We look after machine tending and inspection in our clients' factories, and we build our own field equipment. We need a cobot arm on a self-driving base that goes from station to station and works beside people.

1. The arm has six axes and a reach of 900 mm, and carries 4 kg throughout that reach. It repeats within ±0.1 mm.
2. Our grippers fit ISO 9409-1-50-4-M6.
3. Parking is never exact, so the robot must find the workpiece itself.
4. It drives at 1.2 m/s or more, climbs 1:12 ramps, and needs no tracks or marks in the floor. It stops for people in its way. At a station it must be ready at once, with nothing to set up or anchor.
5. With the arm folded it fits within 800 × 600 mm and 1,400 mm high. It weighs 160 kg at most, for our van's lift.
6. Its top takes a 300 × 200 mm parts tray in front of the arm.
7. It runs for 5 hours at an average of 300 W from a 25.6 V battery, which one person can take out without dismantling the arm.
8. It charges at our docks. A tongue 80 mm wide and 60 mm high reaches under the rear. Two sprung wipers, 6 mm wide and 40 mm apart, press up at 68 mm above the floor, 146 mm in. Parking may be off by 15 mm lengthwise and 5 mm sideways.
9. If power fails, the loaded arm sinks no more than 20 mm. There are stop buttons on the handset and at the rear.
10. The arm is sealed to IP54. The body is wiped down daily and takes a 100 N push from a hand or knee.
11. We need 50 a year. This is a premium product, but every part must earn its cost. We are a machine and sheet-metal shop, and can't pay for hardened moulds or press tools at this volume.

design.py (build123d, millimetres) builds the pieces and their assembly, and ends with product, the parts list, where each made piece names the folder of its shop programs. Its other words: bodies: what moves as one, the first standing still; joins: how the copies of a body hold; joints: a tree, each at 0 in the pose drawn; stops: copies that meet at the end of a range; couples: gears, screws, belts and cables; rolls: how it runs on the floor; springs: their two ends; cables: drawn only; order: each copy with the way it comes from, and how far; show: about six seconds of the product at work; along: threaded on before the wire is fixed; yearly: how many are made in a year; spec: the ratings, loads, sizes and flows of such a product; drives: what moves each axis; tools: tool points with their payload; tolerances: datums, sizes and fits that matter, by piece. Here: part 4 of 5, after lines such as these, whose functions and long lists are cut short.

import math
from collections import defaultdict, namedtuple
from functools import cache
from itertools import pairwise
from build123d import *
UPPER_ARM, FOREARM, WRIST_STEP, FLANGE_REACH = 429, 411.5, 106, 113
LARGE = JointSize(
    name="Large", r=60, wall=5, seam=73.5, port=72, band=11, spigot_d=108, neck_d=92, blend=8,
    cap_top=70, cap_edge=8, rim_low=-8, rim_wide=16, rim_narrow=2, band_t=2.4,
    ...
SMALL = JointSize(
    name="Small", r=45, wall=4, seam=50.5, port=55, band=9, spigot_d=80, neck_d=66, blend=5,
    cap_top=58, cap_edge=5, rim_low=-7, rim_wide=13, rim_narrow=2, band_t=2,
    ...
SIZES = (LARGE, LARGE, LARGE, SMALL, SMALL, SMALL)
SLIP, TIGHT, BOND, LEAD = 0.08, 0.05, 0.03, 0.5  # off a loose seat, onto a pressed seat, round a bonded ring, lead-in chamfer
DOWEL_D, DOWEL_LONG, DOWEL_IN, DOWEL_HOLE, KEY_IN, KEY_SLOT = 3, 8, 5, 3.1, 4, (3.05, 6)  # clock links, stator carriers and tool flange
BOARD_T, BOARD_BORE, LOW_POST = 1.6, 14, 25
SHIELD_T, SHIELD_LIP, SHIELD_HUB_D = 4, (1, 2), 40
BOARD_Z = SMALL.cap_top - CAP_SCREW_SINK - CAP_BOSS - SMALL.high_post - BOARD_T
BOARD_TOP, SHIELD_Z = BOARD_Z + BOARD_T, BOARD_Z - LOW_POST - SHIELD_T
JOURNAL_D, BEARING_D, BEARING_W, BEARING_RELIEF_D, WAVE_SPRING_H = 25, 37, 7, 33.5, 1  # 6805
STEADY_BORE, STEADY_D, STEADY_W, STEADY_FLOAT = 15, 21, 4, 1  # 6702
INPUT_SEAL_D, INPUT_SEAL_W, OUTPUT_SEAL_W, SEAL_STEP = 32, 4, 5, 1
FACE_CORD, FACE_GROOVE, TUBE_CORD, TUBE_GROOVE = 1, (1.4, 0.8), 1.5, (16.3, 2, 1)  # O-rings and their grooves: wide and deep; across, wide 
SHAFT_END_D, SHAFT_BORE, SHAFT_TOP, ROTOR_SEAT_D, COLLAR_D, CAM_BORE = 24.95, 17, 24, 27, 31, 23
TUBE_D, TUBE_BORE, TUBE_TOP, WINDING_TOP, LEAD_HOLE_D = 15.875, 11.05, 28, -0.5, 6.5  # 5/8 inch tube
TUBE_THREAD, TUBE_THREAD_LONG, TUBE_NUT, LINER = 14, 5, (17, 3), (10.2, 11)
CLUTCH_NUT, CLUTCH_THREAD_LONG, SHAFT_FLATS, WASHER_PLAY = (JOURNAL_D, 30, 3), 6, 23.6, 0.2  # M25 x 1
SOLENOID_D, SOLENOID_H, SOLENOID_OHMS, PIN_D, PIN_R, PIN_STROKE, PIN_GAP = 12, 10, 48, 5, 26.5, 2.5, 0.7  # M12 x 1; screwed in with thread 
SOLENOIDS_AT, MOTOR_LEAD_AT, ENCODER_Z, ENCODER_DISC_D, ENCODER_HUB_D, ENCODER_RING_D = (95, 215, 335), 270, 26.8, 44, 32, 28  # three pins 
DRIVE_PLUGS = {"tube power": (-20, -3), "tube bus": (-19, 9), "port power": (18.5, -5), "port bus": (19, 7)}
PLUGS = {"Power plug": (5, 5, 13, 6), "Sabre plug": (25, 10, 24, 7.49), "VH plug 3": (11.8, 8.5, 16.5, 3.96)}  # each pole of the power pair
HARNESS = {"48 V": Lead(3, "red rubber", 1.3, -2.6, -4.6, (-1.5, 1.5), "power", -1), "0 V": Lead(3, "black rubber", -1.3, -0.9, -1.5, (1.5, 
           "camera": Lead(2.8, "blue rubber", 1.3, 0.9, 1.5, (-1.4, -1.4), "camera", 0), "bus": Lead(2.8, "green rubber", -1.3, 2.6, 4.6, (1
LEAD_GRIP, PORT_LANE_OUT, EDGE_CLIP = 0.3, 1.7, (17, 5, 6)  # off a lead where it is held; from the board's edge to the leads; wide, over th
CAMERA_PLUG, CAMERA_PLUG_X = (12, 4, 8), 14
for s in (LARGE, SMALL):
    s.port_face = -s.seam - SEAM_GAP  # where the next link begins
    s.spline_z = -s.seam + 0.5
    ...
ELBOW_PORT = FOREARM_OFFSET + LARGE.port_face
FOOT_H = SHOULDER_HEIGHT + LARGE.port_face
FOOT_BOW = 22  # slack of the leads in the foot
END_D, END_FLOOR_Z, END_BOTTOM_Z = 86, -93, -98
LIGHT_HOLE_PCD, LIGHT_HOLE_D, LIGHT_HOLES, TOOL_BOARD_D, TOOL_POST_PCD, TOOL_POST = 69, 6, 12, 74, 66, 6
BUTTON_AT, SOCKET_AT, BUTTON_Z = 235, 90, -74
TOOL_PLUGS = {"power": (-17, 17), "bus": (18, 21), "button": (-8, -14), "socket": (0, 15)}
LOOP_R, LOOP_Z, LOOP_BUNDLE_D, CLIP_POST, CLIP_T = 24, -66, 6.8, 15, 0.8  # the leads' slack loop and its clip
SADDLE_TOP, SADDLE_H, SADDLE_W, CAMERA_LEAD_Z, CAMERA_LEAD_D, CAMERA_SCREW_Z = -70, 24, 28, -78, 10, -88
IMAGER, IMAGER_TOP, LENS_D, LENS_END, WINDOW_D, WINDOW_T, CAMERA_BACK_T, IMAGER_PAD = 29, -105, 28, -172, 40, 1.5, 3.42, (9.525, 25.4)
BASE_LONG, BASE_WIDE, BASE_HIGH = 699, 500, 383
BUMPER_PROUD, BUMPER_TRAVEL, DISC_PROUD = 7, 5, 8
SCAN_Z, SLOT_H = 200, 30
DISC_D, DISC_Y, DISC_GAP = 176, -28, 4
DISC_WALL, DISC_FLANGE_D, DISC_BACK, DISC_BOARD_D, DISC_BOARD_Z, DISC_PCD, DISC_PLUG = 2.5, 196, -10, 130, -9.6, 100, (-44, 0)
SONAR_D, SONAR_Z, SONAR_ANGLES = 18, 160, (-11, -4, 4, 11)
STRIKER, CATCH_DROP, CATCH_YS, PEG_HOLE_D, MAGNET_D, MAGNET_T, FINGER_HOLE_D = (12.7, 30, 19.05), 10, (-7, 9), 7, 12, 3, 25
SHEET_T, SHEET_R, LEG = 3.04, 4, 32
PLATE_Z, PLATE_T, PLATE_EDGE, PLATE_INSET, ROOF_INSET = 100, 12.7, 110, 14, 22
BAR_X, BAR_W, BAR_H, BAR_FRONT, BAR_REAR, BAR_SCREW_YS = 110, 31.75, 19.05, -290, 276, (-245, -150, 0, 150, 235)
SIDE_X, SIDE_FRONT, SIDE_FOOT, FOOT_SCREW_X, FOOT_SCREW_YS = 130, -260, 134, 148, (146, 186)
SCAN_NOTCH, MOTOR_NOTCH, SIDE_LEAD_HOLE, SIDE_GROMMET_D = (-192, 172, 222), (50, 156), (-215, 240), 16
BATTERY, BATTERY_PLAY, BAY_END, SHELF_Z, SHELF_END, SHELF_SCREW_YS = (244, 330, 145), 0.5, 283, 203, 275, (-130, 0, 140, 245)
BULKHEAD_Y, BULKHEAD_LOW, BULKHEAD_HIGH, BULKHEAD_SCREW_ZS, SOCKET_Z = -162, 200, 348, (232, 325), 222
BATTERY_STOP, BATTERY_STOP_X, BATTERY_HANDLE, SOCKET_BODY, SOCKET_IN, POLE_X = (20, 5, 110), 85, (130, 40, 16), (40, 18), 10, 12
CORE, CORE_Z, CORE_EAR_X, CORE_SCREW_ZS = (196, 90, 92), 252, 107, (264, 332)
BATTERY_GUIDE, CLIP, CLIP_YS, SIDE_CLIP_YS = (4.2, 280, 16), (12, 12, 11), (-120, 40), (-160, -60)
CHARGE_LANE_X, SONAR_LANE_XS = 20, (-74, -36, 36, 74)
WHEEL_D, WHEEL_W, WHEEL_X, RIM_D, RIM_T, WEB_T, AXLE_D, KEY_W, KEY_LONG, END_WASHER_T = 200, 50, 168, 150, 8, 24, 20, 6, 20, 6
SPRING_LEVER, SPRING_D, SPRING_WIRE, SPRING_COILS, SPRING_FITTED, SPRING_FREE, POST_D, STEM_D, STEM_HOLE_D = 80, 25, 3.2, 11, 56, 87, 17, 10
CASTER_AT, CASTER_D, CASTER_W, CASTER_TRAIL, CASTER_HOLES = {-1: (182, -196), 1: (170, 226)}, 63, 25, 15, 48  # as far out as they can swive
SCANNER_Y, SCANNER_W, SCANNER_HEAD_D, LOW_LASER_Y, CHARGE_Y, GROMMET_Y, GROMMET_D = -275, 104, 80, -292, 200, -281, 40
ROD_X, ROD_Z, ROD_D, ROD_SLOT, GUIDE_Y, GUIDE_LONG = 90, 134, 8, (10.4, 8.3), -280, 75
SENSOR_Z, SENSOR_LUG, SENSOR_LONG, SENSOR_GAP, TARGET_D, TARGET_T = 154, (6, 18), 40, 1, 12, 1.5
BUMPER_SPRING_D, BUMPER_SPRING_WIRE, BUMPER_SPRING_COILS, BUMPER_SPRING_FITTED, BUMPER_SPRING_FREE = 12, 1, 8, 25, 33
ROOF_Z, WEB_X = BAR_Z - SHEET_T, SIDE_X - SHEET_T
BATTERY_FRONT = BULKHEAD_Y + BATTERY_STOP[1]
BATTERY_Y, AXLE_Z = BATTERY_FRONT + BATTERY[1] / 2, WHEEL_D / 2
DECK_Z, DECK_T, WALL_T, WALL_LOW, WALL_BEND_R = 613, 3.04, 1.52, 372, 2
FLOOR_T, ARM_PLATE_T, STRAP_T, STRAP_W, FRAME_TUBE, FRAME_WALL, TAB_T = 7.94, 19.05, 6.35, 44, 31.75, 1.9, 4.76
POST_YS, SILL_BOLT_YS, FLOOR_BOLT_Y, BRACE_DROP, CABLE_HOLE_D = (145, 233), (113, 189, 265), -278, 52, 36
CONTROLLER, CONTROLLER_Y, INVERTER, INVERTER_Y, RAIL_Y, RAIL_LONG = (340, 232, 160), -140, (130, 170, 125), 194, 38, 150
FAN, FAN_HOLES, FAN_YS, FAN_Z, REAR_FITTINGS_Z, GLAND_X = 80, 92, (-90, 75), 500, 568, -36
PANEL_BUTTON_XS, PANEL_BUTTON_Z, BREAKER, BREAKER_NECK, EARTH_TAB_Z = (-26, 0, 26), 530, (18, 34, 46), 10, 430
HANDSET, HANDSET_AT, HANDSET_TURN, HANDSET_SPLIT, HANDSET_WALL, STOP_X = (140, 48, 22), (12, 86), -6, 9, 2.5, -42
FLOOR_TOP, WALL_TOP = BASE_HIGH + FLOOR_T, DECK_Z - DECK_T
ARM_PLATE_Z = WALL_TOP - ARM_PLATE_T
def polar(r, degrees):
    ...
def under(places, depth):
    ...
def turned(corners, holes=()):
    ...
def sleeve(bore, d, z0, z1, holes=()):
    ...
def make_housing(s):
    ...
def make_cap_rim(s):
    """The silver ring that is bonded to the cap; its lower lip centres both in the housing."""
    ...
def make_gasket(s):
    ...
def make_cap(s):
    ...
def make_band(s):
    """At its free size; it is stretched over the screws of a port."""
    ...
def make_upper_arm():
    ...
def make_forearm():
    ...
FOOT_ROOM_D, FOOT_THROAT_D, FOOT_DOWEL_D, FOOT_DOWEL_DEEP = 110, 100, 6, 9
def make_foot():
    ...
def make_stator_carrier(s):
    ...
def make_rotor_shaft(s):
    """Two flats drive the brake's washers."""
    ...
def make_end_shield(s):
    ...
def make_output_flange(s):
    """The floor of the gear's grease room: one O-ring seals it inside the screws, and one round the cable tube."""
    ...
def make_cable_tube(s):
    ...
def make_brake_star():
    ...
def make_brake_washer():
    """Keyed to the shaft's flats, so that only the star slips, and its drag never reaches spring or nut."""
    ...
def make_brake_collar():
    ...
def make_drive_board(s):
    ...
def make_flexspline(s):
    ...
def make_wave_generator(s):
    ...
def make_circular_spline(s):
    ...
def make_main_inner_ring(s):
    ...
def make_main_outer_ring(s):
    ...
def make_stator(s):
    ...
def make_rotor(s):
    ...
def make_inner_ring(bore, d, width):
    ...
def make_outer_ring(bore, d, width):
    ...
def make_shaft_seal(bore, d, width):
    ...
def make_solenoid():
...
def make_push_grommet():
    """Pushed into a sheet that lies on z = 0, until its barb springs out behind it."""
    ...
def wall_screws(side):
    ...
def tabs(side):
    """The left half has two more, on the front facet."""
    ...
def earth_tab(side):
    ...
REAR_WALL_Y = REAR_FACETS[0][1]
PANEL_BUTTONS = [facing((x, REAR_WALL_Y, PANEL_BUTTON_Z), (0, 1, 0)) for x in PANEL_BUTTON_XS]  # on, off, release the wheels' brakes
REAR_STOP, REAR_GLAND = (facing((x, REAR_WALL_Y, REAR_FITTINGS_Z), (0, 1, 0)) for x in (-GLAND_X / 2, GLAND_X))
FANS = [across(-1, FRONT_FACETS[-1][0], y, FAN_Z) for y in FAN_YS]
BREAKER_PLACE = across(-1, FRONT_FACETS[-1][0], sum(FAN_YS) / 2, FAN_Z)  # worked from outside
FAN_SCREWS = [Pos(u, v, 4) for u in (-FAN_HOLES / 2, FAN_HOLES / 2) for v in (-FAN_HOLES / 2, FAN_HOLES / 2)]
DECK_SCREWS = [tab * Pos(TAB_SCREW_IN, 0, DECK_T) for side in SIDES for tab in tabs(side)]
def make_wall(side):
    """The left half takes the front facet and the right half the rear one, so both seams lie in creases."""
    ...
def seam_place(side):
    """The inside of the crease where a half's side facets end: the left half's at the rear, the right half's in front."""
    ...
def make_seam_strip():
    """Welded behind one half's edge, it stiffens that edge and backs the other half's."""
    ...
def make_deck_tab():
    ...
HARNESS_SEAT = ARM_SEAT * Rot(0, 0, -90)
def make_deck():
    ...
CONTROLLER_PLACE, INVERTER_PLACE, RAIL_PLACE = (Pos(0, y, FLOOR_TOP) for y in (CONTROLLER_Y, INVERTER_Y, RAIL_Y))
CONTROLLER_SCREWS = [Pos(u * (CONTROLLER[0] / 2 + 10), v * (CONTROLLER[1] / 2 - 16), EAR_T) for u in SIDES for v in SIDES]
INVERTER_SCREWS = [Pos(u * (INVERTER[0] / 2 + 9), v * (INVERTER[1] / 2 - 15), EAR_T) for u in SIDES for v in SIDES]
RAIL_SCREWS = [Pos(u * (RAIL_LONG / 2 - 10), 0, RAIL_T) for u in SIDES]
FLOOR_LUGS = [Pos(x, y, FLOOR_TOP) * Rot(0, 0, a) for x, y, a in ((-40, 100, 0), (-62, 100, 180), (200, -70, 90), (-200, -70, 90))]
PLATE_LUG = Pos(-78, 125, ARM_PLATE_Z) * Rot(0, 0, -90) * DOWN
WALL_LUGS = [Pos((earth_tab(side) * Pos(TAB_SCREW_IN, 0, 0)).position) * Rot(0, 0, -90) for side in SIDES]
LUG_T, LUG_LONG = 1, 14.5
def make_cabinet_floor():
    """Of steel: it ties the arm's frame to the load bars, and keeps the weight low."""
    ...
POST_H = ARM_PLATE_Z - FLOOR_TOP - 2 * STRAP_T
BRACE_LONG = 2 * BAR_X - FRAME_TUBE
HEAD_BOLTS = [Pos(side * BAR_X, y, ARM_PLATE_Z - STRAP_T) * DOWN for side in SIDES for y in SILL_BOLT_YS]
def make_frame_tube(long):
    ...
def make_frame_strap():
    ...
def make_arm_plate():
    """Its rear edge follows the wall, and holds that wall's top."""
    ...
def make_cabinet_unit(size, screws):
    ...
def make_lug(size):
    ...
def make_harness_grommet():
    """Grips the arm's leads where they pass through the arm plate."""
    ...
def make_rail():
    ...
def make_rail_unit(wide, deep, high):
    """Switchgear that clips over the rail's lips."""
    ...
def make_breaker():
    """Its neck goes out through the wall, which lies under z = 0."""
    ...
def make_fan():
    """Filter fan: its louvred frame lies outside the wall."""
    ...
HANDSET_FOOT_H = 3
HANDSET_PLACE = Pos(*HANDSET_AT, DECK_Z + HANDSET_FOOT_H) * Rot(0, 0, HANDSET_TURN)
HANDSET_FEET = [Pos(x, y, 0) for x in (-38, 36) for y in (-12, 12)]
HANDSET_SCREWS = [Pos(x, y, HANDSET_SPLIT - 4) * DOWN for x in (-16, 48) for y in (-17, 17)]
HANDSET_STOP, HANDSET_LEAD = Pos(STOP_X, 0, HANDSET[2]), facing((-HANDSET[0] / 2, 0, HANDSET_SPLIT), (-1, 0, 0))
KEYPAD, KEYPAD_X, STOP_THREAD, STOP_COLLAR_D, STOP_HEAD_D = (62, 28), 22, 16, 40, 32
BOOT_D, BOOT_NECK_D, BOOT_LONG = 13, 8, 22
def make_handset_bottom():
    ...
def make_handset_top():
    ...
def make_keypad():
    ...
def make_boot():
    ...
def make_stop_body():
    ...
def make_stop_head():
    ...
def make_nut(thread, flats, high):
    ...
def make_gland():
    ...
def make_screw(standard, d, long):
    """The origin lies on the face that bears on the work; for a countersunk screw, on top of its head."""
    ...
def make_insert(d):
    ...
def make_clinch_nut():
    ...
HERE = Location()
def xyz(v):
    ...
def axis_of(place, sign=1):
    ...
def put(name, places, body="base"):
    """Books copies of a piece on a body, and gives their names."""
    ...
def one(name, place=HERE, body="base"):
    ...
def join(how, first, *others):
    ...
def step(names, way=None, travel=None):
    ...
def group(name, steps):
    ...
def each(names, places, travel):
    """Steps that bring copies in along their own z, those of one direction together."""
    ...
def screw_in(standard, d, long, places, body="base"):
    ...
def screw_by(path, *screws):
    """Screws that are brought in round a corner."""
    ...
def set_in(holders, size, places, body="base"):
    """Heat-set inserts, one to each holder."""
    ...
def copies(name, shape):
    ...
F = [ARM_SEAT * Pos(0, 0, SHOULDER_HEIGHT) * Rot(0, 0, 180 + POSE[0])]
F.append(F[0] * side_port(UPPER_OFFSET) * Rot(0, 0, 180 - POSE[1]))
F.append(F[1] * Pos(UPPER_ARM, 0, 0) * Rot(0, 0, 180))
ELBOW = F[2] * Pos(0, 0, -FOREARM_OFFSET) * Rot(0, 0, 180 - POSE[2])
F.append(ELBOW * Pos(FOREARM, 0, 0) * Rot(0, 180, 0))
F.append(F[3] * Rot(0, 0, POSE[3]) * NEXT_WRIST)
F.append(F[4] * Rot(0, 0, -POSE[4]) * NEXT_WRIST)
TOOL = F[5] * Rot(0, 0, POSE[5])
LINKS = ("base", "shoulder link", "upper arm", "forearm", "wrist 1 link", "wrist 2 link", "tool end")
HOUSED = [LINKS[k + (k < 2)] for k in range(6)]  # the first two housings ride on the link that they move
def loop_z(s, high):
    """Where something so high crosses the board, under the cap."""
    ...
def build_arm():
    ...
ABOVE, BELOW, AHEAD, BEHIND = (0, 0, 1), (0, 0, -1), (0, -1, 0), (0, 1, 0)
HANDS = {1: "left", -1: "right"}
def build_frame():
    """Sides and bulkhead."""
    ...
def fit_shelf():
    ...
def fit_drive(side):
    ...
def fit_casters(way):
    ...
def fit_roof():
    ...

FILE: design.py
def fit_plates():
    aside, bumper = fit_bumper()
    sensors, block = [g * GUIDE_SENSOR for g in GUIDES], one("Contact block")
    return aside + [
        group("front end", [
            step(one("Front plate")), step(one("Safety scanner", SCANNER_PLACE), ABOVE, 10), *screw_in("ISO4762", 6, 20, SCANNER_SCREWS),
            step(one("Low laser scanner", LOW_LASER_PLACE), BELOW, 10), *screw_in("ISO4762", 5, 10, LOW_LASER_SCREWS),
            step(put("Bumper guide", GUIDES), ABOVE, 10), *screw_in("ISO4762", 5, 16, [g * p for g in GUIDES for p in GUIDE_SCREWS]),
            step(put("Sensor nut", behind(sensors, SENSOR_LUG[1] - SENSOR_LUG[0])), ABOVE, 25), step(put("Bumper sensor", sensors), BEHIND, 30),
            step(put("Sensor nut", sensors), BEHIND, 30), *fit_casters(-1), *bumper]),
        group("contacts", [step(block), *set_in([block] * 4, 4, CONTACT_INSERTS), step(put("Charge contact", CONTACTS), BELOW, 25), step(put("Charge lug", CHARGE_LUGS), BELOW, 10),
                           *screw_in("ISO7380", 4, 10, under(CHARGE_LUGS, -LUG_T) + [at * CONTACT_SCREWS[1] for at in CONTACTS])]),
        group("rear end", [step(one("Rear plate")), step("@contacts", BELOW, 10), *screw_in("ISO4762", 5, 16, CHARGE_SCREWS), *fit_casters(1),
                           step(put("Pivot block", [pivot_block(side) for side in SIDES]), BELOW, 10),
                           *screw_in("ISO10642", 8, 25, [pivot_block(side) * p for side in SIDES for p in PIVOT_SCREWS])]),
        step("@front end", AHEAD, 200), step("@rear end", BELOW, 20),
        *[screw_by([[0, 0, 15], [side * 120, 0, 0]], "ISO4762", 6, 12, side_foot_screws(side)) for side in SIDES]]


def fit_bumper():
    forward = Pos(0, -BUMPER_PROUD, 0)
    bumper, carrier, floor = one("Bumper", forward, "bumper"), one("Bumper carrier", HERE, "bumper"), one("Slot floor", forward * Pos(0, 0, SLOT_FLOOR_Z), "bumper")
    targets = put("Sensor target", under(TARGETS, TARGET_T), "bumper")
    join("glue", bumper, carrier, floor)
    join("glue", carrier, *targets)
    return [group("bumper set", [step(carrier), *set_in([carrier] * 2, 6, RODS, "bumper"), step(targets, BEHIND, 5), step(bumper, AHEAD, 120), step(floor, BEHIND, 120)])], [
        step("@bumper set", AHEAD, 170), *[{"put": [one("Bumper spring", rod)], "path": [[side * 32, 0, 0], [0, 200, 0]]} for side, rod in zip((-1, 1), RODS)],
        step(put("Guide rod", RODS, "bumper"), BEHIND, 220)]


def fit_catches(skin, places):
    """Upper brackets, and the steps that put their magnets in."""
    brackets, seats = put("Upper skin bracket", places), [at * CATCH_MAGNET for at in places]
    magnets = put("Skin magnet", under(seats, MAGNET_T))
    for at, bracket, magnet in zip(places, brackets, magnets):
        join("glue", bracket, skin, magnet)
        join("magnet", f"Skin striker-{CATCHES.index(at) + 1}", magnet)
    return brackets, each(magnets, seats, 5)


def fit_skins():
    steps = []
    for side in SIDES:
        hand, inward, disc_at = HANDS[side], (-side, 0, 0), on_side(side, DISC_Y, SCAN_Z) * Rot(0, 90, 0)
        skin, disc, liner = one(f"{hand.title()} skin"), one("Light disc", disc_at), one("Slot liner", Pos(0, 0, SCAN_Z) * Rot(0, 90 - 90 * side, 0))
        (upper, magnets), lower = fit_catches(skin, SIDE_BRACKETS[side]), put("Lower skin bracket", SIDE_BRACKETS[side])
        join("glue", skin, disc, liner, *lower)
        steps += [group(f"{hand} cover", [step(skin), step([disc, liner, *upper, *lower], inward, 60), *magnets, *set_in(lower, 4, [at * PLATE_INSERT for at in SIDE_BRACKETS[side]]),
                                          step(one("Light disc board", disc_at * Pos(0, 0, DISC_BOARD_Z)), inward, 10), *screw_in("TAPPING", 2.9, 9.5, [disc_at * p for p in DISC_SCREWS])]),
                  step(f"@{hand} cover", (side, 0, 0), 100), *screw_in("ISO7380", 4, 20, [at * PLATE_SCREW for at in SIDE_BRACKETS[side]])]
    front, rear, door, carrier = (one(piece) for piece in ("Front skin", "Rear skin", "Battery door", "Door carrier"))
    (upper, catches), lower = fit_catches(front, END_BRACKETS[-1]), put("Lower skin bracket", END_BRACKETS[1])
    sonars, magnets = put("Sonar", under(SONARS, -SONAR_BED)), put("Door magnet", under(MAGNETS, MAGNET_T))
    battery, retainer = one("Battery", Pos(0, BATTERY_Y, SHELF_Z)), one("Battery retainer")
    join("glue", rear, *lower, *sonars)
    join("glue", carrier, door, *magnets)
    join("magnet", retainer, *magnets)
    join("rests", battery, "Battery shelf-1")
    return steps + [
        group("front cover", [step(front), step(upper, BEHIND, 60), *catches]), step("@front cover", AHEAD, 150),
        group("rear cover", [step(rear), step(lower, AHEAD, 60), *set_in(lower, 4, [at * PLATE_INSERT for at in END_BRACKETS[1]]), *each(sonars, SONARS, 25)]),
        step("@rear cover", BEHIND, 130), *screw_in("ISO7380", 4, 20, [at * PLATE_SCREW for at in END_BRACKETS[1]]),
        group("retainer", [step(retainer), step(put("Retainer post", under(RETAINER_POST_SCREWS, SHEET_T)), AHEAD, 10), *screw_in("ISO7380", 6, 16, RETAINER_POST_SCREWS)]),
        step(battery, BEHIND, 510), step("@retainer", BEHIND, 180), *screw_in("ISO7380", 5, 10, RETAINER_SCREWS),
        group("door", [step(door), step(carrier, AHEAD, 80), step(magnets, AHEAD, 10)]), step("@door", BEHIND, 150)]


# ---------------------------------------------------------------- the cabinet
SWITCHGEAR = {"Safety relay": (22.5, 100, 110), "Network switch": (26, 80, 100), "Terminal block": (24, 60, 45)}
END_STOP, RAIL_ROW = (8, 50, 35), ("Rail end stop", *SWITCHGEAR, "Rail end stop")
RAIL_PITCHES = [SWITCHGEAR.get(name, END_STOP)[0] + 0.3 for name in RAIL_ROW]
RAIL_XS = [sum(RAIL_PITCHES[:k]) + (pitch - sum(RAIL_PITCHES)) / 2 for k, pitch in enumerate(RAIL_PITCHES)]


def fit_stop_button(place, sheet):
    return [step([one("Stop button", place), one("Stop button head", place)], axis_of(place), 20), step(one("Stop button nut", *behind([place], sheet)), axis_of(place, -1), 20)]


def build_cabinet():
    units = [one(name, RAIL_PLACE * Pos(x, 0, 0)) for name, x in zip(RAIL_ROW, RAIL_XS)]
    rail = one("Mounting rail", RAIL_PLACE)
    join("clamp", rail, *units)
    sills, heads = (put("Frame strap", [Pos(side * BAR_X, 0, z) for side in SIDES]) for z in (FLOOR_TOP, ARM_PLATE_Z - STRAP_T))
    uprights = put("Frame post", [Pos(side * BAR_X, y, FLOOR_TOP + STRAP_T) for y in POST_YS for side in SIDES])
    braces = put("Frame brace", [Pos(-BRACE_LONG / 2, y, ARM_PLATE_Z - BRACE_DROP) * Rot(0, 90, 0) for y in POST_YS])
    for k, upright in enumerate(uprights):  # MIG fillets
        join("weld", upright, sills[k % 2], heads[k % 2], braces[k // 2])
    steps = [
        step(one("Cabinet floor"), ABOVE, 10), {"put": [one("Floor grommet", Pos(0, GROMMET_Y, BASE_HIGH))], "in_place": "opened"},  # folded in
        step([one("Arm controller", CONTROLLER_PLACE), one("Inverter", INVERTER_PLACE), rail, *put("Earth lug M5", FLOOR_LUGS)], ABOVE, 10),
        *screw_in("ISO4762", 5, 10, [at * p for at, screws in ((CONTROLLER_PLACE, CONTROLLER_SCREWS), (INVERTER_PLACE, INVERTER_SCREWS), (RAIL_PLACE, RAIL_SCREWS)) for p in screws]
                  + under(FLOOR_LUGS, -LUG_T)),
        *[step(unit, (1, 0, 0), RAIL_LONG) for unit in units], *screw_in("ISO4762", 8, 25, FLOOR_BOLTS),
        *[group(f"portal {k + 1}", [step(braces[k]), step(uprights[2 * k], (1, 0, 0), 10), step(uprights[2 * k + 1], (-1, 0, 0), 10)]) for k in range(2)],
        group("frame", [step(sills[0]), step("@portal 1", ABOVE, 10), step(sills[1], BELOW, 10), step("@portal 2", ABOVE, 10), step(heads, ABOVE, 10),
                        step(one("Arm plate"), ABOVE, 10), *screw_in("ISO4762", 8, 25, HEAD_BOLTS),
                        step(one("Earth lug M5", PLATE_LUG), BELOW, 10), *screw_in("ISO4762", 5, 10, under([PLATE_LUG], -LUG_T))]), step("@frame", ABOVE, 170)]
    steps += [screw_by([[0, 0, 35], [side * 150, 0, 0]], "ISO4762", 8, 30, [p for p in SILL_BOLTS if p.position.X * side > 0]) for side in SIDES]
    for side, lug in zip(SIDES, WALL_LUGS):
        wall, ears = one(f"{HANDS[side].title()} wall"), put("Deck tab", tabs(side) + [earth_tab(side)])
        strip = one("Seam strip", seam_place(side))
        join("weld", wall, strip, *ears)  # TIG, from inside
        fittings = [step(one("Earth lug M4", lug), ABOVE, 10), *screw_in("ISO7380", 4, 6, under([lug], -LUG_T))]
        fittings += [] if side > 0 else [
            step(put("Filter fan", FANS), (-1, 0, 0), 35), *screw_in("TAPPING", 4.2, 9.5, [fan * p for fan in FANS for p in FAN_SCREWS]), *fit_stop_button(REAR_STOP, WALL_T),
            step(one("Cable gland", REAR_GLAND), BEHIND, 12), step(one("Gland nut", *behind([REAR_GLAND], WALL_T)), AHEAD, 12),
            step(put("Panel button", PANEL_BUTTONS), BEHIND, 16), step(put("Panel button nut", behind(PANEL_BUTTONS, WALL_T)), AHEAD, 16),
            step(one("Battery breaker", BREAKER_PLACE), (1, 0, 0), 25), step(one("Breaker nut", BREAKER_PLACE), (-1, 0, 0), 25)]
        steps += [group(f"{HANDS[side]} wall set", [step(wall), step(strip, (0, -side, 0), 10), step(ears, ABOVE, 10), *fittings]), step(f"@{HANDS[side]} wall set", (side, 0, 0), 290),
                  *screw_in("ISO7380", 4, 10, wall_screws(side))]
    return steps + [step(one("Deck"), ABOVE, 10), *screw_in("ISO10642", 4, 8, DECK_SCREWS)]


def build_handset():
    at = HANDSET_PLACE
    top, bottom, keypad = one("Handset top", at), one("Handset bottom", at), one("Keypad", at * Pos(KEYPAD_X, 0, HANDSET[2] - 0.6))
    feet = put("Handset foot", [at * p for p in HANDSET_FEET])
    join("glue", top, keypad)
    join("glue", bottom, *feet)
    for foot in feet:
        join("rests", foot, "Deck-1")
    return [group("handset", [step(top), step(keypad, ABOVE, 5), *fit_stop_button(at * HANDSET_STOP, HANDSET_WALL), step(one("Cable boot", at * HANDSET_LEAD), BELOW, 15),
                              step(bottom, BELOW, 15), *screw_in("TAPPING", 2.9, 13, [at * p for p in HANDSET_SCREWS]), step(feet, BELOW, 5)]), step("@handset", ABOVE, 10)]


ORDER = build_frame() + fit_roof() + fit_shelf() + fit_plates() + fit_drive(1) + fit_drive(-1) + fit_skins() + build_cabinet() + build_arm() + build_handset()


def cable(d, finish, corners):
    """Runs straight from corner to corner, (body, point) each, and rounds every corner as widely as there is room, up to six diameters."""
    bodies, points = [c[0] for c in corners], [Vector(c[1]) for c in corners]
    ways, runs = [(b - a).normalized() for a, b in pairwise(points)], [(b - a).length for a, b in pairwise(points)]
    slopes = [0] + [math.tan(math.radians(a.get_angle(b)) / 2) for a, b in pairwise(ways)] + [0]
    through = [(bodies[0], points[0], ways[0])]
    for k, (before, after) in enumerate(pairwise(ways), 1):
        r = min(6 * d, *[runs[j] / (slopes[j] + slopes[j + 1] + 1e-9) for j in (k - 1, k)])
        reach, middle = r * slopes[k], (before + after).normalized()
        inward = (after - before).normalized() * (math.hypot(r, reach) - r) if reach > 1e-3 else Vector()
        spots = [(points[k] - before * reach, before), (points[k] + inward, middle), (points[k] + after * reach, after)]
        through += [(bodies[k], p, way) for p, way in spots]
    through.append((bodies[-1], points[-1], ways[-1]))
    kept = [b for a, b in zip([None] + through, through) if a is None or (b[1] - a[1]).length > 0.3]
    return {"d": d, "finish": finish, "through": [[body, xyz(p), xyz(way)] for body, p, way in kept]}


def on(body, frame, *points):
    return [(body, (frame * Pos(*p)).position) for p in points]


def fixed(*points):
    return on("base", HERE, *points)


def plug_leg(k, lead, way, x, y):
    """From a plug on the drive board, or the camera lead's own above it, over to where the lead goes down."""
    s = SIZES[k]
    if lead.plug == "camera":
        z = loop_z(s, CAMERA_PLUG[2])
        return on(HOUSED[k], F[k], (CAMERA_PLUG_X + math.copysign(CAMERA_PLUG[0] / 2, x - CAMERA_PLUG_X), lead.lane, z), (x, y, z))
    (u, v), (*_, high, pitch), z = DRIVE_PLUGS[f"{way} {lead.plug}"], PLUGS["Power plug"], loop_z(s, lead.d)
    v += lead.side * pitch / 2
    return on(HOUSED[k], F[k], (u, v, BOARD_TOP + high * (lead.plug == "power")), (u, v, z), (x, y, z))


def tube_leg(k, lead):
    """From the board down through its grommet, which grips the leads, into the hollow shaft."""
    return plug_leg(k, lead, "tube", lead.u, lead.v) + on(HOUSED[k], F[k], (lead.u, lead.v, SHAFT_TOP - 5))


def port_leg(k, lead):
    """From the board down through the clip on its edge to the axis of the side port, and out to its mouth."""
    s, x = SIZES[k], SIZES[k].board_d / 2 + PORT_LANE_OUT
    return plug_leg(k, lead, "port", x, lead.lane) + on(HOUSED[k], F[k], (x, lead.lane, BOARD_Z - EDGE_CLIP[2] - 3), (x + 0.5 + lead.u, lead.v, lead.u), (s.port - 4, lead.v, lead.u))


def tool_leg(lead):
    """Out of the last tube, round a slack loop, through its clip, and on to the tool board or the camera."""
    (out, up), board = lead.packed, END_FLOOR_Z + TOOL_POST + BOARD_T
    r, z = LOOP_R + out, LOOP_Z + up
    low = LOOP_Z - 5 - lead.u
    way = [(lead.u, lead.v, SMALL.plate_z + 2), (lead.u, lead.v, low), (-LOOP_R - 3 - lead.v, lead.v, low),
           (*polar(LOOP_R + 3 + 0.7 * (out - up), 250), LOOP_Z - 2 + 0.7 * (out + up)), (r, -0.8 * r, z), (r, 12 + up, z)]
    if lead.plug == "power":
        (x, y), (*_, high, pitch) = TOOL_PLUGS["power"], PLUGS["Power plug"]
        y += lead.side * pitch / 2
        way += [(r - 16, y + 3, z + 1.2), (x, y, z + 1.2), (x, y, board + high)]
    elif lead.plug == "bus":
        way += [(*TOOL_PLUGS["bus"], z - 6), (*TOOL_PLUGS["bus"], board)]
    else:
        way += [(8, 15, z - 1), (-10, 10, z - 4), (-30, 0, CAMERA_LEAD_Z), (LENS_X, 0, CAMERA_LEAD_Z), (LENS_X, 0, IMAGER_TOP)]
    return on(LINKS[6], TOOL, *way)


def harness(lead):
    """The way of one lead from the controller to the tool end, in seven lengths. Each is held on both sides of its joint, with a bow, a bend or a loop between."""
    tube, port, u, v = [tube_leg(k, lead) for k in range(6)], [port_leg(k, lead) for k in range(6)], lead.u, lead.v
    outlet, top = (5 * lead.lane, CONTROLLER_Y + 95), ARM_PLATE_Z - 20
    start = fixed((*outlet, FLOOR_TOP + CONTROLLER[2]), (*outlet, top)) + on("base", HARNESS_SEAT, (u, v, top - DECK_Z), (u, v, 6), (u + FOOT_BOW, v, 30), (u, v, FOOT_H - 17), (u, v, FOOT_H))
    elbow = on(LINKS[3], ELBOW, (-u, v, ELBOW_PORT - 20), (-u, v, -u), (FOREARM / 2, v, -u))
    lengths = [start + tube[0][::-1], port[0] + tube[1][::-1], port[1] + port[2][::-1], tube[2] + elbow + port[3][::-1],
               tube[3] + port[4][::-1], tube[4] + port[5][::-1], tube[5] + tool_leg(lead)]
    return [cable(lead.d, lead.finish, way) for way in lengths]


def joint_leads(k):
    """Three phases up through the end shield and out under the brake's star, and each brake coil's pair, round the board's edge to their plugs."""
    s, leads = SIZES[k], []
    (*_, high, pitch), top, under_star = PLUGS[s.motor_plug], loop_z(s, s.core_d), SHIELD_Z + SHIELD_T + 1 + 3 * s.core_d
    for n in (-1, 0, 1):
        (u, v), (out, aside), lane = s.motor_at, polar(0.6 * s.core_d, 120 * n), n * (s.core_d + 0.1)
        bundled = [(s.lead_r + out, aside, z) for z in (WINDING_TOP, under_star)]
        way = on(HOUSED[k], F[k] * Rot(0, 0, MOTOR_LEAD_AT), *bundled, (s.rise_r, lane, under_star), (s.rise_r, lane, top))
        leads.append(cable(s.core_d, "black rubber", way + on(HOUSED[k], F[k], (u + pitch * n, v, top), (u + pitch * n, v, BOARD_TOP + high))))
    for angle in SOLENOIDS_AT:
        for n, colour in ((1, "red rubber"), (-1, "black rubber")):
            lane, pad, z = F[k] * Rot(0, 0, angle) * Pos(0, 0.6 * n, 0), s.board_d / 2 - 8, SHIELD_Z + SHIELD_T + 3
            way = on(HOUSED[k], lane, (PIN_R + SOLENOID_D / 2, 0, z), (s.rise_r, 0, z), (s.rise_r, 0, BOARD_TOP + 15), (pad, 0, BOARD_TOP + 15), (pad, 0, BOARD_TOP))
            leads.append(cable(1, colour, way))
    return leads


def tool_leads():
    board, leads = END_FLOOR_Z + TOOL_POST + BOARD_T, []
    for name, angle, d in (("button", BUTTON_AT, 1.6), ("socket", SOCKET_AT, 3)):
        leads.append(cable(d, "black rubber", on(LINKS[6], TOOL, (*polar(END_D / 2 - 13, angle), BUTTON_Z), (*TOOL_PLUGS[name], BUTTON_Z), (*TOOL_PLUGS[name], board))))
    x = LENS_X - IMAGER / 2
    return leads + [cable(1.2, colour, on(LINKS[6], TOOL, (x, y, IMAGER_TOP - 20), (x - 5, y, IMAGER_TOP - 20), (x - 5, y, LENS_END + 6))) for y, colour in ((-2, "red rubber"), (2, "black rubber"))]


def base_cables():
    """Every lead of the base ends under the core. Those from below rise behind the scanner's fan and the slot's floor."""
    black, rise, (side_y, side_z) = "black rubber", CORE_FACE - 20, SIDE_LEAD_HOLE
    into_core = lambda x, y, z: fixed((x, y, z), (x, y, CORE_Z))
    from_battery = lambda x: fixed((x, BATTERY_FRONT + SOCKET_IN, SOCKET_Z)) + into_core(x, CORE_FACE - 40, SOCKET_Z)
    cables = [cable(4, black, fixed((-30, SCANNER_Y + SCANNER_W / 2, 140)) + into_core(-30, rise - 20, 140)), cable(4, "grey rubber", from_battery(0)),
              cable(4, black, fixed((14, LOW_LASER_Y + 22, PLATE_Z - 10), (14, 15 - PLATE_EDGE, PLATE_Z - 10), (14, 15 - PLATE_EDGE, 125)) + into_core(30, rise - 20, 125))]
    for side, colour, lug in zip(SIDES, ("red rubber", black), CHARGE_LUGS):
        disc, clip_x = (on_side(side, DISC_Y, SCAN_Z) * Rot(0, 90, 0) * Pos(*DISC_PLUG, DISC_BOARD_Z)).position, side * (SIDE_X + CLIP[2] / 2)
        tail, speaker, antenna = (lug * Pos(LUG_LONG, 0, 2.6)).position, SPEAKERS[side < 0].position, ANTENNAS[side < 0].position
        cables += [
            cable(7, colour, from_battery(side * POLE_X)),
            cable(7, black, on(f"{HANDS[side]} swing arm", HERE, (side * 48, -30, AXLE_Z), (side * 48, -65, AXLE_Z)) + fixed((side * 48, -65, 160)) + into_core(side * 48, rise, 160)),
            cable(3, black, fixed((side * ROD_X, GUIDE_Y + SENSOR_GAP + SENSOR_LONG, SENSOR_Z)) + into_core(side * ROD_X, rise, SENSOR_Z)),
            cable(3, black, fixed(tuple(disc), (clip_x, DISC_Y, disc.Z), (clip_x, SIDE_CLIP_YS[1] + 8, side_z), (clip_x, SIDE_CLIP_YS[0] - 12, side_z),
                                  (side * 156, side_y + 22, side_z), (side * 156, side_y + 2.5, side_z)) + into_core(side * 88, side_y + 2.5, side_z)),
            cable(3, black, fixed((speaker.X, speaker.Y - 27, ROOF_Z - 18), (speaker.X, speaker.Y - 50, ROOF_Z - 18), (side * 152, side_y - 1.5, side_z + 30), (side * 152, side_y - 1.5, side_z - 2))
                  + into_core(side * 72, side_y - 1.5, side_z - 2)),
            cable(3, black, fixed((antenna.X - side * 7, antenna.Y, 300), (side * 142, side_y - 1.5, 300), (side * 142, side_y - 1.5, side_z + 2)) + into_core(side * 80, side_y - 1.5, side_z + 2)),
            cable(5, colour, fixed(tuple(tail), (tail.X, PLATE_EDGE - 18, tail.Z), (tail.X, PLATE_EDGE - 18, LANE_Z)) + into_core(tail.X, rise, LANE_Z))]
    for sonar, x in zip(SONARS, SONAR_LANE_XS[::-1]):
        cables.append(cable(3, black, on("base", sonar, (0, 0, -20), (0, 0, -45)) + fixed((x, 200, LANE_Z)) + into_core(x, rise, LANE_Z)))
    return cables

def cabinet_cables():
    front, black, low, high = CORE_FACE - CORE[1], "black rubber", FLOOR_TOP + CONTROLLER[2] + 12, ARM_PLATE_Z - 9
    top = lambda name, y, x=0: (RAIL_XS[RAIL_ROW.index(name)] + x, RAIL_Y + y, FLOOR_TOP + SWITCHGEAR[name][2])
    controller, inverter = lambda x: (x, CONTROLLER_Y + 95, FLOOR_TOP + CONTROLLER[2]), lambda x: (x, INVERTER_Y - 76, FLOOR_TOP + INVERTER[2])
    over = lambda a, b, z: [a, (*a[:2], z), (*b[:2], z), b]
    from_core = lambda x, y, z, b, lane: fixed((x, front, z), *over((x, GROMMET_Y + y, z), b, lane))
    breaker = lambda up, out: (BREAKER_PLACE.position.X + WALL_T + BREAKER[2] + out, BREAKER_PLACE.position.Y, FAN_Z + up)
    handset, rear, lying = HANDSET_PLACE * HANDSET_LEAD, REAR_WALL_Y, DECK_Z + 2.6
    return [
        cable(7, "red rubber", from_core(-11, 0, 300, breaker(9, 40), high) + fixed(breaker(9, 0))),
        cable(7, "red rubber", fixed(breaker(-9, 0), breaker(-9, 45), *over((-95, 60, 0), inverter(-50), low)[1:])),
        cable(7, black, from_core(-3, 0, 300, inverter(-34), high)[:3] + fixed((-50, 20, high), (*inverter(-34)[:2], high), inverter(-34))),
        cable(7, "grey rubber", fixed(*over(inverter(45), controller(110), high))),
        cable(4, "yellow rubber", from_core(3.5, -3, 300, top("Safety relay", -25), high)), cable(4, "yellow rubber", fixed(*over(top("Safety relay", -40), controller(-40), low + 4))),
        cable(4, "yellow rubber", fixed((REAR_STOP.position.X, rear - 16, REAR_FITTINGS_Z), (REAR_STOP.position.X, 235, REAR_FITTINGS_Z), *over((25, 110, 0), top("Safety relay", 40), low)[1:])),
        cable(4, "blue rubber", from_core(8.5, -3, 300, top("Network switch", -12), high)), cable(4, "blue rubber", fixed(*over(top("Network switch", -28), controller(45), low + 2))),
        cable(5, black, from_core(7, 7, 315, top("Terminal block", -22, 6), high + 8)),
        *[cable(3, black, fixed(*over(top("Terminal block", y, -6), top(name, y), z))) for name, y, z in (("Network switch", 8, 515), ("Safety relay", 20, 525))],
        *[cable(2.5, black, fixed((x, rear - 13, PANEL_BUTTON_Z), (x, 268 + 4 * k, PANEL_BUTTON_Z), (x, 268 + 4 * k, low - 3), (66 + 3 * k, 250, low - 3),
                                  *over((66 + 3 * k, 100, 0), top("Terminal block", 20 - 8 * k, 6), low - 3)[1:])) for k, x in enumerate(PANEL_BUTTON_XS)],
        *[cable(3, black, on("base", fan, (0, 0, -25), (0, 0, -39)) + fixed(*over((-180, fan.position.Y, 0), top("Terminal block", -14 + 10 * k, -6), low - 6 - 12 * k)[1:])) for k, fan in enumerate(FANS)],
        cable(5, black, on("base", HANDSET_PLACE, (STOP_X - 8, 0, HANDSET_SPLIT + 2)) + on("base", handset, (0, 0, -4), (0, 0, BOOT_LONG + 30))
              + fixed((-100, 150, lying), (-92, 262, lying), (-72, rear + 16, lying), (GLAND_X - 14, rear + 42, 595), (GLAND_X, rear + 42, REAR_FITTINGS_Z),
                      (GLAND_X, 235, REAR_FITTINGS_Z), *over((-70, 150, 0), controller(-70), low + 9)[1:]))]


def earth_leads():
    """From the floor to the inverter, the arm plate and each wall; a wall's lead is long enough to lean it aside."""
    tail = lambda lug, *more: on("base", lug, (LUG_LONG, 0, 1.6), *more)
    ways = [tail(FLOOR_LUGS[0], (40, 0, 1.6), (40, -3, 50), (40, 9, 50)), tail(FLOOR_LUGS[1], (24, 0, 1.6), (16, 0, 120)) + tail(PLATE_LUG, (25, 0, 1.6))[::-1]]
    ways += [tail(low, (130, 0, 1.6), (130, 0, 20), (25, 0, 20)) + tail(high, (40, 0, 1.6))[::-1] for low, high in zip(FLOOR_LUGS[2:], WALL_LUGS)]
    return [cable(3, "yellow rubber", way) for way in ways]


CABLES = ([c for lead in HARNESS.values() for c in harness(lead)] + [c for k in range(6) for c in joint_leads(k)] + tool_leads() + base_cables() + cabinet_cables() + earth_leads())


if __name__ == "__main__":
    assembly = Compound(children=[
        *copies("Large housing", make_housing(LARGE)),  # Large housing
        *copies("Large cap", make_cap(LARGE)),  # Large cap
        *copies("Large cap rim", make_cap_rim(LARGE)),  # Large cap rim
        *copies("Large cap gasket", make_gasket(LARGE)),  # Large cap gasket
        *copies("Large silver band", make_band(LARGE)),  # Large silver band
        *copies("Large dark band", make_band(LARGE)),  # Large dark band
        *copies("Large stator carrier", make_stator_carrier(LARGE)),  # Large stator carrier
        *copies("Large end shield", make_end_shield(LARGE)),  # Large end shield
        *copies("Large rotor shaft", make_rotor_shaft(LARGE)),  # Large rotor shaft
        *copies("Large output flange", make_output_flange(LARGE)),  # Large output flange
        *copies("Large cable tube", make_cable_tube(LARGE)),  # Large cable tube
        *copies("Large drive board", make_drive_board(LARGE)),  # Large drive board
        *copies("Large motor stator", make_stator(LARGE)),  # Large motor stator
        *copies("Large motor rotor", make_rotor(LARGE)),  # Large motor rotor
        *copies("Large wave generator", make_wave_generator(LARGE)),  # Large wave generator
        *copies("Large flexspline", make_flexspline(LARGE)),  # Large flexspline
        *copies("Large circular spline", make_circular_spline(LARGE)),  # Large circular spline
        *copies("Large main bearing inner ring", make_main_inner_ring(LARGE)),  # Large main bearing inner ring
        *copies("Large main bearing outer ring", make_main_outer_ring(LARGE)),  # Large main bearing outer ring
        *copies("Large output seal", make_shaft_seal(LARGE.seal_d, LARGE.seal_seat_d, OUTPUT_SEAL_W)),  # Large output seal
        *copies("Large flange O-ring", make_o_ring(LARGE.spline_o_ring, FACE_CORD)),  # Large flange O-ring
        *copies("Large carrier O-ring", make_o_ring(LARGE.hat_o_ring, FACE_CORD)),  # Large carrier O-ring
        *copies("Large tube liner", make_tube_liner(LARGE)),  # Large tube liner
        *copies("Large cap post", make_spacer(LARGE.high_post, 6)),  # Large cap post
        *copies("Small housing", make_housing(SMALL)),  # Small housing
        *copies("Small cap", make_cap(SMALL)),  # Small cap
        *copies("Small cap rim", make_cap_rim(SMALL)),  # Small cap rim
        *copies("Small cap gasket", make_gasket(SMALL)),  # Small cap gasket
        *copies("Small silver band", make_band(SMALL)),  # Small silver band
        *copies("Small dark band", make_band(SMALL)),  # Small dark band
        *copies("Small stator carrier", make_stator_carrier(SMALL)),  # Small stator carrier
        *copies("Small end shield", make_end_shield(SMALL)),  # Small end shield
        *copies("Small rotor shaft", make_rotor_shaft(SMALL)),  # Small rotor shaft
        *copies("Small output flange", make_output_flange(SMALL)),  # Small output flange
        *copies("Small cable tube", make_cable_tube(SMALL)),  # Small cable tube
        *copies("Small drive board", make_drive_board(SMALL)),  # Small drive board
        *copies("Small motor stator", make_stator(SMALL)),  # Small motor stator
        *copies("Small motor rotor", make_rotor(SMALL)),  # Small motor rotor
        *copies("Small wave generator", make_wave_generator(SMALL)),  # Small wave generator
        *copies("Small flexspline", make_flexspline(SMALL)),  # Small flexspline
        *copies("Small circular spline", make_circular_spline(SMALL)),  # Small circular spline
        *copies("Small main bearing inner ring", make_main_inner_ring(SMALL)),  # Small main bearing inner ring
        *copies("Small main bearing outer ring", make_main_outer_ring(SMALL)),  # Small main bearing outer ring
        *copies("Small output seal", make_shaft_seal(SMALL.seal_d, SMALL.seal_seat_d, OUTPUT_SEAL_W)),  # Small output seal
        *copies("Small flange O-ring", make_o_ring(SMALL.spline_o_ring, FACE_CORD)),  # Small flange O-ring
        *copies("Small carrier O-ring", make_o_ring(SMALL.hat_o_ring, FACE_CORD)),  # Small carrier O-ring
        *copies("Small tube liner", make_tube_liner(SMALL)),  # Small tube liner
        *copies("Small cap post", make_spacer(SMALL.high_post, 6)),  # Small cap post
        *copies("Rotor bearing inner ring", make_inner_ring(JOURNAL_D, BEARING_D, BEARING_W)),  # Rotor bearing inner ring
        *copies("Tube bearing inner ring", make_inner_ring(STEADY_BORE, STEADY_D, STEADY_W)),  # Tube bearing inner ring
        *copies("Rotor bearing outer ring", make_outer_ring(JOURNAL_D, BEARING_D, BEARING_W)),  # Rotor bearing outer ring
        *copies("Tube bearing outer ring", make_outer_ring(STEADY_BORE, STEADY_D, STEADY_W)),  # Tube bearing outer ring
        *copies("Input seal", make_shaft_seal(JOURNAL_D, INPUT_SEAL_D, INPUT_SEAL_W)),  # Input seal
        *copies("Wave spring", sleeve(BEARING_RELIEF_D, BEARING_D - 0.4, 0, WAVE_SPRING_H)),  # Wave spring
        *copies("Brake solenoid", make_solenoid()),  # Brake solenoid
        *copies("Brake pin", make_brake_pin()),  # Brake pin
        *copies("Brake collar", make_brake_collar()),  # Brake collar
        *copies("Camera lead plug", make_case(CAMERA_PLUG)),  # Camera lead plug
        *copies("Brake star", make_brake_star()),  # Brake star
        *copies("Motor encoder disc", make_encoder_disc()),  # Motor encoder disc
        *copies("Brake washer", make_brake_washer()),  # Brake washer
        *copies("Strong brake spring", make_brake_spring()),  # Strong brake spring
        *copies("Light brake spring", make_brake_spring()),  # Light brake spring
        *copies("Brake nut", make_nut(*CLUTCH_NUT)),  # Brake nut
        *copies("Output encoder ring", make_encoder_ring()),  # Output encoder ring
        *copies("Tube nut", make_nut(TUBE_THREAD, *TUBE_NUT)),  # Tube nut
        *copies("Tube O-ring", make_o_ring(TUBE_THREAD, TUBE_CORD)),  # Tube O-ring
        *copies("Board grommet", make_board_grommet()),  # Board grommet
        *copies("Edge clip", make_edge_clip()),  # Edge clip
        *copies("Power plug", make_plug("Power plug")),  # Power plug
        *copies("Sabre plug", make_plug("Sabre plug")),  # Sabre plug
        *copies("VH plug 3", make_plug("VH plug 3")),  # VH plug 3
        *copies("Board post", make_spacer(LOW_POST, 10)),  # Board post
        *copies("Foot", make_foot()),  # Foot
        *copies("Upper arm", make_upper_arm()),  # Upper arm
        *copies("Forearm", make_forearm()),  # Forearm
        *copies("End body", make_end_body()),  # End body
        *copies("Light ring", make_light_ring()),  # Light ring
        *copies("Tool flange", make_tool_flange()),  # Tool flange
        *copies("Tool board", make_tool_board()),  # Tool board
        *copies("Tool board post", make_spacer(TOOL_POST, 5)),  # Tool board post
        *copies("Clip post", make_spacer(CLIP_POST, 6)),  # Clip post
        *copies("Loop clip", make_loop_clip()),  # Loop clip
        *copies("Teach button", make_panel_fitting(12, 13, 15, 2)),  # Teach button
        *copies("Tool socket", make_panel_fitting(8, 13, 11, 5)),  # Tool socket
        *copies("Camera saddle", make_camera_saddle()),  # Camera saddle
        *copies("Camera back", make_camera_back()),  # Camera back
        *copies("Camera pad", make_camera_pad()),  # Camera pad
        *copies("Camera cover", make_camera_cover()),  # Camera cover
        *copies("Camera module", make_imager()),  # Camera module
        *copies("Camera ring light", sleeve(LENS_D + SLIP, WINDOW_D + 3, 0, 6)),  # Camera ring light
        *copies("Camera window", sleeve(0, WINDOW_D, 0, WINDOW_T)),  # Camera window
        *copies("Front skin", make_front_skin()),  # Front skin
        *copies("Bumper", make_bumper()),  # Bumper
        *copies("Left skin", make_side_skin(1)),  # Left skin
        *copies("Right skin", make_side_skin(-1)),  # Right skin
        *copies("Rear skin", make_rear_skin()),  # Rear skin
        *copies("Battery door", make_battery_door()),  # Battery door
        *copies("Light disc", make_light_disc()),  # Light disc
        *copies("Light disc board", make_disc_board()),  # Light disc board
        *copies("Slot floor", make_slot_floor()),  # Slot floor
        *copies("Slot liner", make_slot_liner()),  # Slot liner
        *copies("Upper skin bracket", make_upper_bracket()),  # Upper skin bracket
        *copies("Lower skin bracket", make_lower_bracket()),  # Lower skin bracket
        *copies("Skin striker", make_skin_striker()),  # Skin striker
        *copies("Skin magnet", sleeve(0, MAGNET_D, 0, MAGNET_T)),  # Skin magnet
        *copies("Door carrier", make_door_carrier()),  # Door carrier
        *copies("Door magnet", sleeve(0, MAGNET_D, 0, MAGNET_T)),  # Door magnet
        *copies("Bumper carrier", make_bumper_carrier()),  # Bumper carrier
        *copies("Bumper guide", make_bumper_guide()),  # Bumper guide
        *copies("Guide rod", make_guide_rod()),  # Guide rod
        *copies("Bumper spring", make_spring(BUMPER_SPRING_D, BUMPER_SPRING_WIRE, BUMPER_SPRING_FITTED)),  # Bumper spring
        *copies("Bumper sensor", sleeve(0, 8, SENSOR_TIP, SENSOR_TIP + SENSOR_LONG)),  # Bumper sensor
        *copies("Sensor nut", make_nut(8, 13, 4)),  # Sensor nut
        *copies("Sensor target", sleeve(0, TARGET_D, 0, TARGET_T)),  # Sensor target
        *copies("Front plate", make_caster_plate(-1)),  # Front plate
        *copies("Rear plate", make_caster_plate(1)),  # Rear plate
        *copies("Left chassis side", make_chassis_side(1)),  # Left chassis side
        *copies("Right chassis side", make_chassis_side(-1)),  # Right chassis side
        *copies("Battery shelf", make_battery_shelf()),  # Battery shelf
        *copies("Bulkhead", make_bulkhead()),  # Bulkhead
        *copies("Top plate", make_top_plate()),  # Top plate
        *copies("Load bar", make_load_bar()),  # Load bar
        *copies("Battery guide", make_battery_guide(BATTERY_GUIDE[0])),  # Battery guide
        *copies("Battery hold-down", make_battery_guide(HOLD_DOWN_T)),  # Battery hold-down
        *copies("Battery stop", make_battery_stop()),  # Battery stop
        *copies("Cable clip", make_cable_clip()),  # Cable clip
        *copies("Battery retainer", make_battery_retainer()),  # Battery retainer
        *copies("Retainer post", make_retainer_post()),  # Retainer post
        *copies("Pivot block", make_pivot_block()),  # Pivot block
        *copies("Pivot pin", make_pivot_pin()),  # Pivot pin
        *copies("Pivot bush", make_flanged_bush()),  # Pivot bush
        *copies("Pivot washer", sleeve(10.5, 20, 0, 2)),  # Pivot washer
        *copies("Swing arm", make_swing_arm()),  # Swing arm
        *copies("Spring block", make_spring_block()),  # Spring block
        *copies("Spring post", make_spring_post()),  # Spring post
        *copies("Suspension spring", make_spring(SPRING_D, SPRING_WIRE, SPRING_FITTED)),  # Suspension spring
        *copies("Stop washer", sleeve(6.4, STOP_WASHER_D, 0, 1.6)),  # Stop washer
        *copies("Wheel gearmotor", make_gearmotor()),  # Wheel gearmotor
        *copies("Wheel gearmotor shaft", make_axle()),  # Wheel gearmotor shaft
        *copies("Wheel key", make_key()),  # Wheel key
        *copies("Wheel hub", make_wheel_hub()),  # Wheel hub
        *copies("Wheel washer", sleeve(8.4, 30, 0, END_WASHER_T)),  # Wheel washer
        *copies("Tyre", make_tyre(WHEEL_D, WHEEL_W, RIM_D)),  # Tyre
        *copies("Caster top", make_caster_top()),  # Caster top
        *copies("Caster fork", make_caster_fork()),  # Caster fork
        *copies("Caster wheel", make_tyre(CASTER_D, CASTER_W, 8.1)),  # Caster wheel
        *copies("Battery", make_battery()),  # Battery
        *copies("Battery socket", make_battery_socket()),  # Battery socket
        *copies("Core", make_core()),  # Core
        *copies("Safety scanner", make_scanner()),  # Safety scanner
        *copies("Low laser scanner", make_low_laser()),  # Low laser scanner
        *copies("Sonar", make_panel_fitting(SONAR_D + 0.3, 20, 24, 1.5)),  # Sonar
        *copies("Speaker", make_speaker()),  # Speaker
        *copies("Antenna", make_panel_fitting(6, 10, 14, 75)),  # Antenna
        *copies("Antenna nut", make_nut(6, 10, 5.2)),  # Antenna nut
        *copies("Contact block", make_contact_block()),  # Contact block
        *copies("Charge contact", make_charge_contact()),  # Charge contact
        *copies("Charge lug", make_lug(4)),  # Charge lug
        *copies("Top plate grommet", make_grommet(GROMMET_D, SHEET_T, GROMMET_D - 6)),  # Top plate grommet
        *copies("Side grommet", make_push_grommet()),  # Side grommet
        *copies("Cable bush", make_cable_bush(HARNESS["camera"].d - LEAD_GRIP, CAMERA_LEAD_D, 15, 12)),  # Cable bush
        *copies("Motor lead bush", make_cable_bush(5, LEAD_HOLE_D, 5, 7.6)),  # Motor lead bush
        *copies("Left wall", make_wall(1)),  # Left wall
        *copies("Right wall", make_wall(-1)),  # Right wall
        *copies("Deck", make_deck()),  # Deck
        *copies("Deck tab", make_deck_tab()),  # Deck tab
        *copies("Seam strip", make_seam_strip()),  # Seam strip
        *copies("Cabinet floor", make_cabinet_floor()),  # Cabinet floor
        *copies("Floor grommet", make_grommet(GROMMET_D, FLOOR_T, GROMMET_D - 6)),  # Floor grommet
        *copies("Frame post", make_frame_tube(POST_H)),  # Frame post
        *copies("Frame brace", make_frame_tube(BRACE_LONG)),  # Frame brace
        *copies("Frame strap", make_frame_strap()),  # Frame strap
        *copies("Arm plate", make_arm_plate()),  # Arm plate
        *copies("Arm controller", make_cabinet_unit(CONTROLLER, CONTROLLER_SCREWS)),  # Arm controller
        *copies("Inverter", make_cabinet_unit(INVERTER, INVERTER_SCREWS)),  # Inverter
        *copies("Mounting rail", make_rail()),  # Mounting rail
        *copies("Battery breaker", make_breaker()),  # Battery breaker
        *copies("Breaker nut", make_nut(12, 18, 6)),  # Breaker nut
        *copies("Safety relay", make_rail_unit(*SWITCHGEAR["Safety relay"])),  # Safety relay
        *copies("Network switch", make_rail_unit(*SWITCHGEAR["Network switch"])),  # Network switch
        *copies("Terminal block", make_rail_unit(*SWITCHGEAR["Terminal block"])),  # Terminal block
        *copies("Rail end stop", make_rail_unit(*END_STOP)),  # Rail end stop
        *copies("Earth lug M4", make_lug(4)),  # Earth lug M4
        *copies("Earth lug M5", make_lug(5)),  # Earth lug M5
        *copies("Harness grommet", make_harness_grommet()),  # Harness grommet
        *copies("Panel button", make_panel_fitting(12, 13, 15, 2)),  # Panel button
        *copies("Panel button nut", make_nut(12, 18, 6)),  # Panel button nut
        *copies("Filter fan", make_fan()),  # Filter fan
        *copies("Cable gland", make_gland()),  # Cable gland
        *copies("Gland nut", make_nut(12, 17, 4)),  # Gland nut
        *copies("Handset top", make_handset_top()),  # Handset top
        *copies("Handset bottom", make_handset_bottom()),  # Handset bottom
        *copies("Handset foot", turned([(0, -HANDSET_FOOT_H), (4.2, -HANDSET_FOOT_H), (5, 0), (0, 0)])),  # Handset foot
        *copies("Keypad", make_keypad()),  # Keypad
        *copies("Cable boot", make_boot()),  # Cable boot
        *copies("Stop button", make_stop_body()),  # Stop button
        *copies("Stop button head", make_stop_head()),  # Stop button head
        *copies("Stop button nut", make_nut(STOP_THREAD, 19, 4)),  # Stop button nut
        *copies("Dowel 3x8", make_dowel(DOWEL_D, DOWEL_LONG)),  # Dowel 3x8
        *copies("Dowel 6x24", make_dowel(FOOT_DOWEL_D, 24)),  # Dowel 6x24
        *copies("Clinch nut M5", make_clinch_nut()),  # Clinch nut M5
        *copies("Insert M3", make_insert(3)),  # Insert M3
        *copies("Insert M4", make_insert(4)),  # Insert M4
        *copies("Insert M6", make_insert(6)),  # Insert M6
        *copies("Button screw M4x6", make_screw("ISO7380", 4, 6)),  # Button screw M4x6
        *copies("Button screw M4x10", make_screw("ISO7380", 4, 10)),  # Button screw M4x10
        *copies("Button screw M4x14", make_screw("ISO7380", 4, 14)),  # Button screw M4x14
        *copies("Button screw M4x20", make_screw("ISO7380", 4, 20)),  # Button screw M4x20
        *copies("Button screw M5x8", make_screw("ISO7380", 5, 8)),  # Button screw M5x8
        *copies("Button screw M5x10", make_screw("ISO7380", 5, 10)),  # Button screw M5x10
        *copies("Button screw M6x16", make_screw("ISO7380", 6, 16)),  # Button screw M6x16
        *copies("Button screw M6x20", make_screw("ISO7380", 6, 20)),  # Button screw M6x20
        *copies("Cap screw M3x6", make_screw("ISO4762", 3, 6)),  # Cap screw M3x6
        *copies("Cap screw M3x8", make_screw("ISO4762", 3, 8)),  # Cap screw M3x8
        *copies("Cap screw M3x25", make_screw("ISO4762", 3, 25)),  # Cap screw M3x25
        *copies("Cap screw M3x30", make_screw("ISO4762", 3, 30)),  # Cap screw M3x30
        *copies("Cap screw M4x12", make_screw("ISO4762", 4, 12)),  # Cap screw M4x12
        *copies("Cap screw M4x35", make_screw("ISO4762", 4, 35)),  # Cap screw M4x35
        *copies("Cap screw M5x10", make_screw("ISO4762", 5, 10)),  # Cap screw M5x10
        *copies("Cap screw M5x16", make_screw("ISO4762", 5, 16)),  # Cap screw M5x16
        *copies("Cap screw M5x35", make_screw("ISO4762", 5, 35)),  # Cap screw M5x35
        *copies("Cap screw M6x12", make_screw("ISO4762", 6, 12)),  # Cap screw M6x12
        *copies("Cap screw M6x20", make_screw("ISO4762", 6, 20)),  # Cap screw M6x20
        *copies("Cap screw M8x20", make_screw("ISO4762", 8, 20)),  # Cap screw M8x20
        *copies("Cap screw M8x25", make_screw("ISO4762", 8, 25)),  # Cap screw M8x25
        *copies("Cap screw M8x30", make_screw("ISO4762", 8, 30)),  # Cap screw M8x30
        *copies("Cap screw M10x30", make_screw("ISO4762", 10, 30)),  # Cap screw M10x30
        *copies("Cap screw M10x55", make_screw("ISO4762", 10, 55)),  # Cap screw M10x55
        *copies("Countersunk screw M3x10", make_screw("ISO10642", 3, 10)),  # Countersunk screw M3x10
        *copies("Countersunk screw M3x16", make_screw("ISO10642", 3, 16)),  # Countersunk screw M3x16
        *copies("Countersunk screw M4x8", make_screw("ISO10642", 4, 8)),  # Countersunk screw M4x8
        *copies("Countersunk screw M4x12", make_screw("ISO10642", 4, 12)),  # Countersunk screw M4x12
        *copies("Countersunk screw M8x25", make_screw("ISO10642", 8, 25)),  # Countersunk screw M8x25
        *copies("Tapping screw 2.9x9.5", make_screw("TAPPING", 2.9, 9.5)),  # Tapping screw 2.9x9.5
        *copies("Tapping screw 2.9x13", make_screw("TAPPING", 2.9, 13)),  # Tapping screw 2.9x13
        *copies("Tapping screw 4.2x9.5", make_screw("TAPPING", 4.2, 9.5)),  # Tapping screw 4.2x9.5
    ])


# ================================================================ the product
ALUMINIUM, SHEET_ALUMINIUM, CASTING, STAINLESS, STEEL = "aluminium 6061-T6", "aluminium 5052-H32", "aluminium A356", "stainless steel 304", "mild steel S235"
GREY, BLACK, SILVER, WHITE = "#4b4c4e paint", "black paint", "#d4d6d8 paint", "#f1f2f2 plastic"
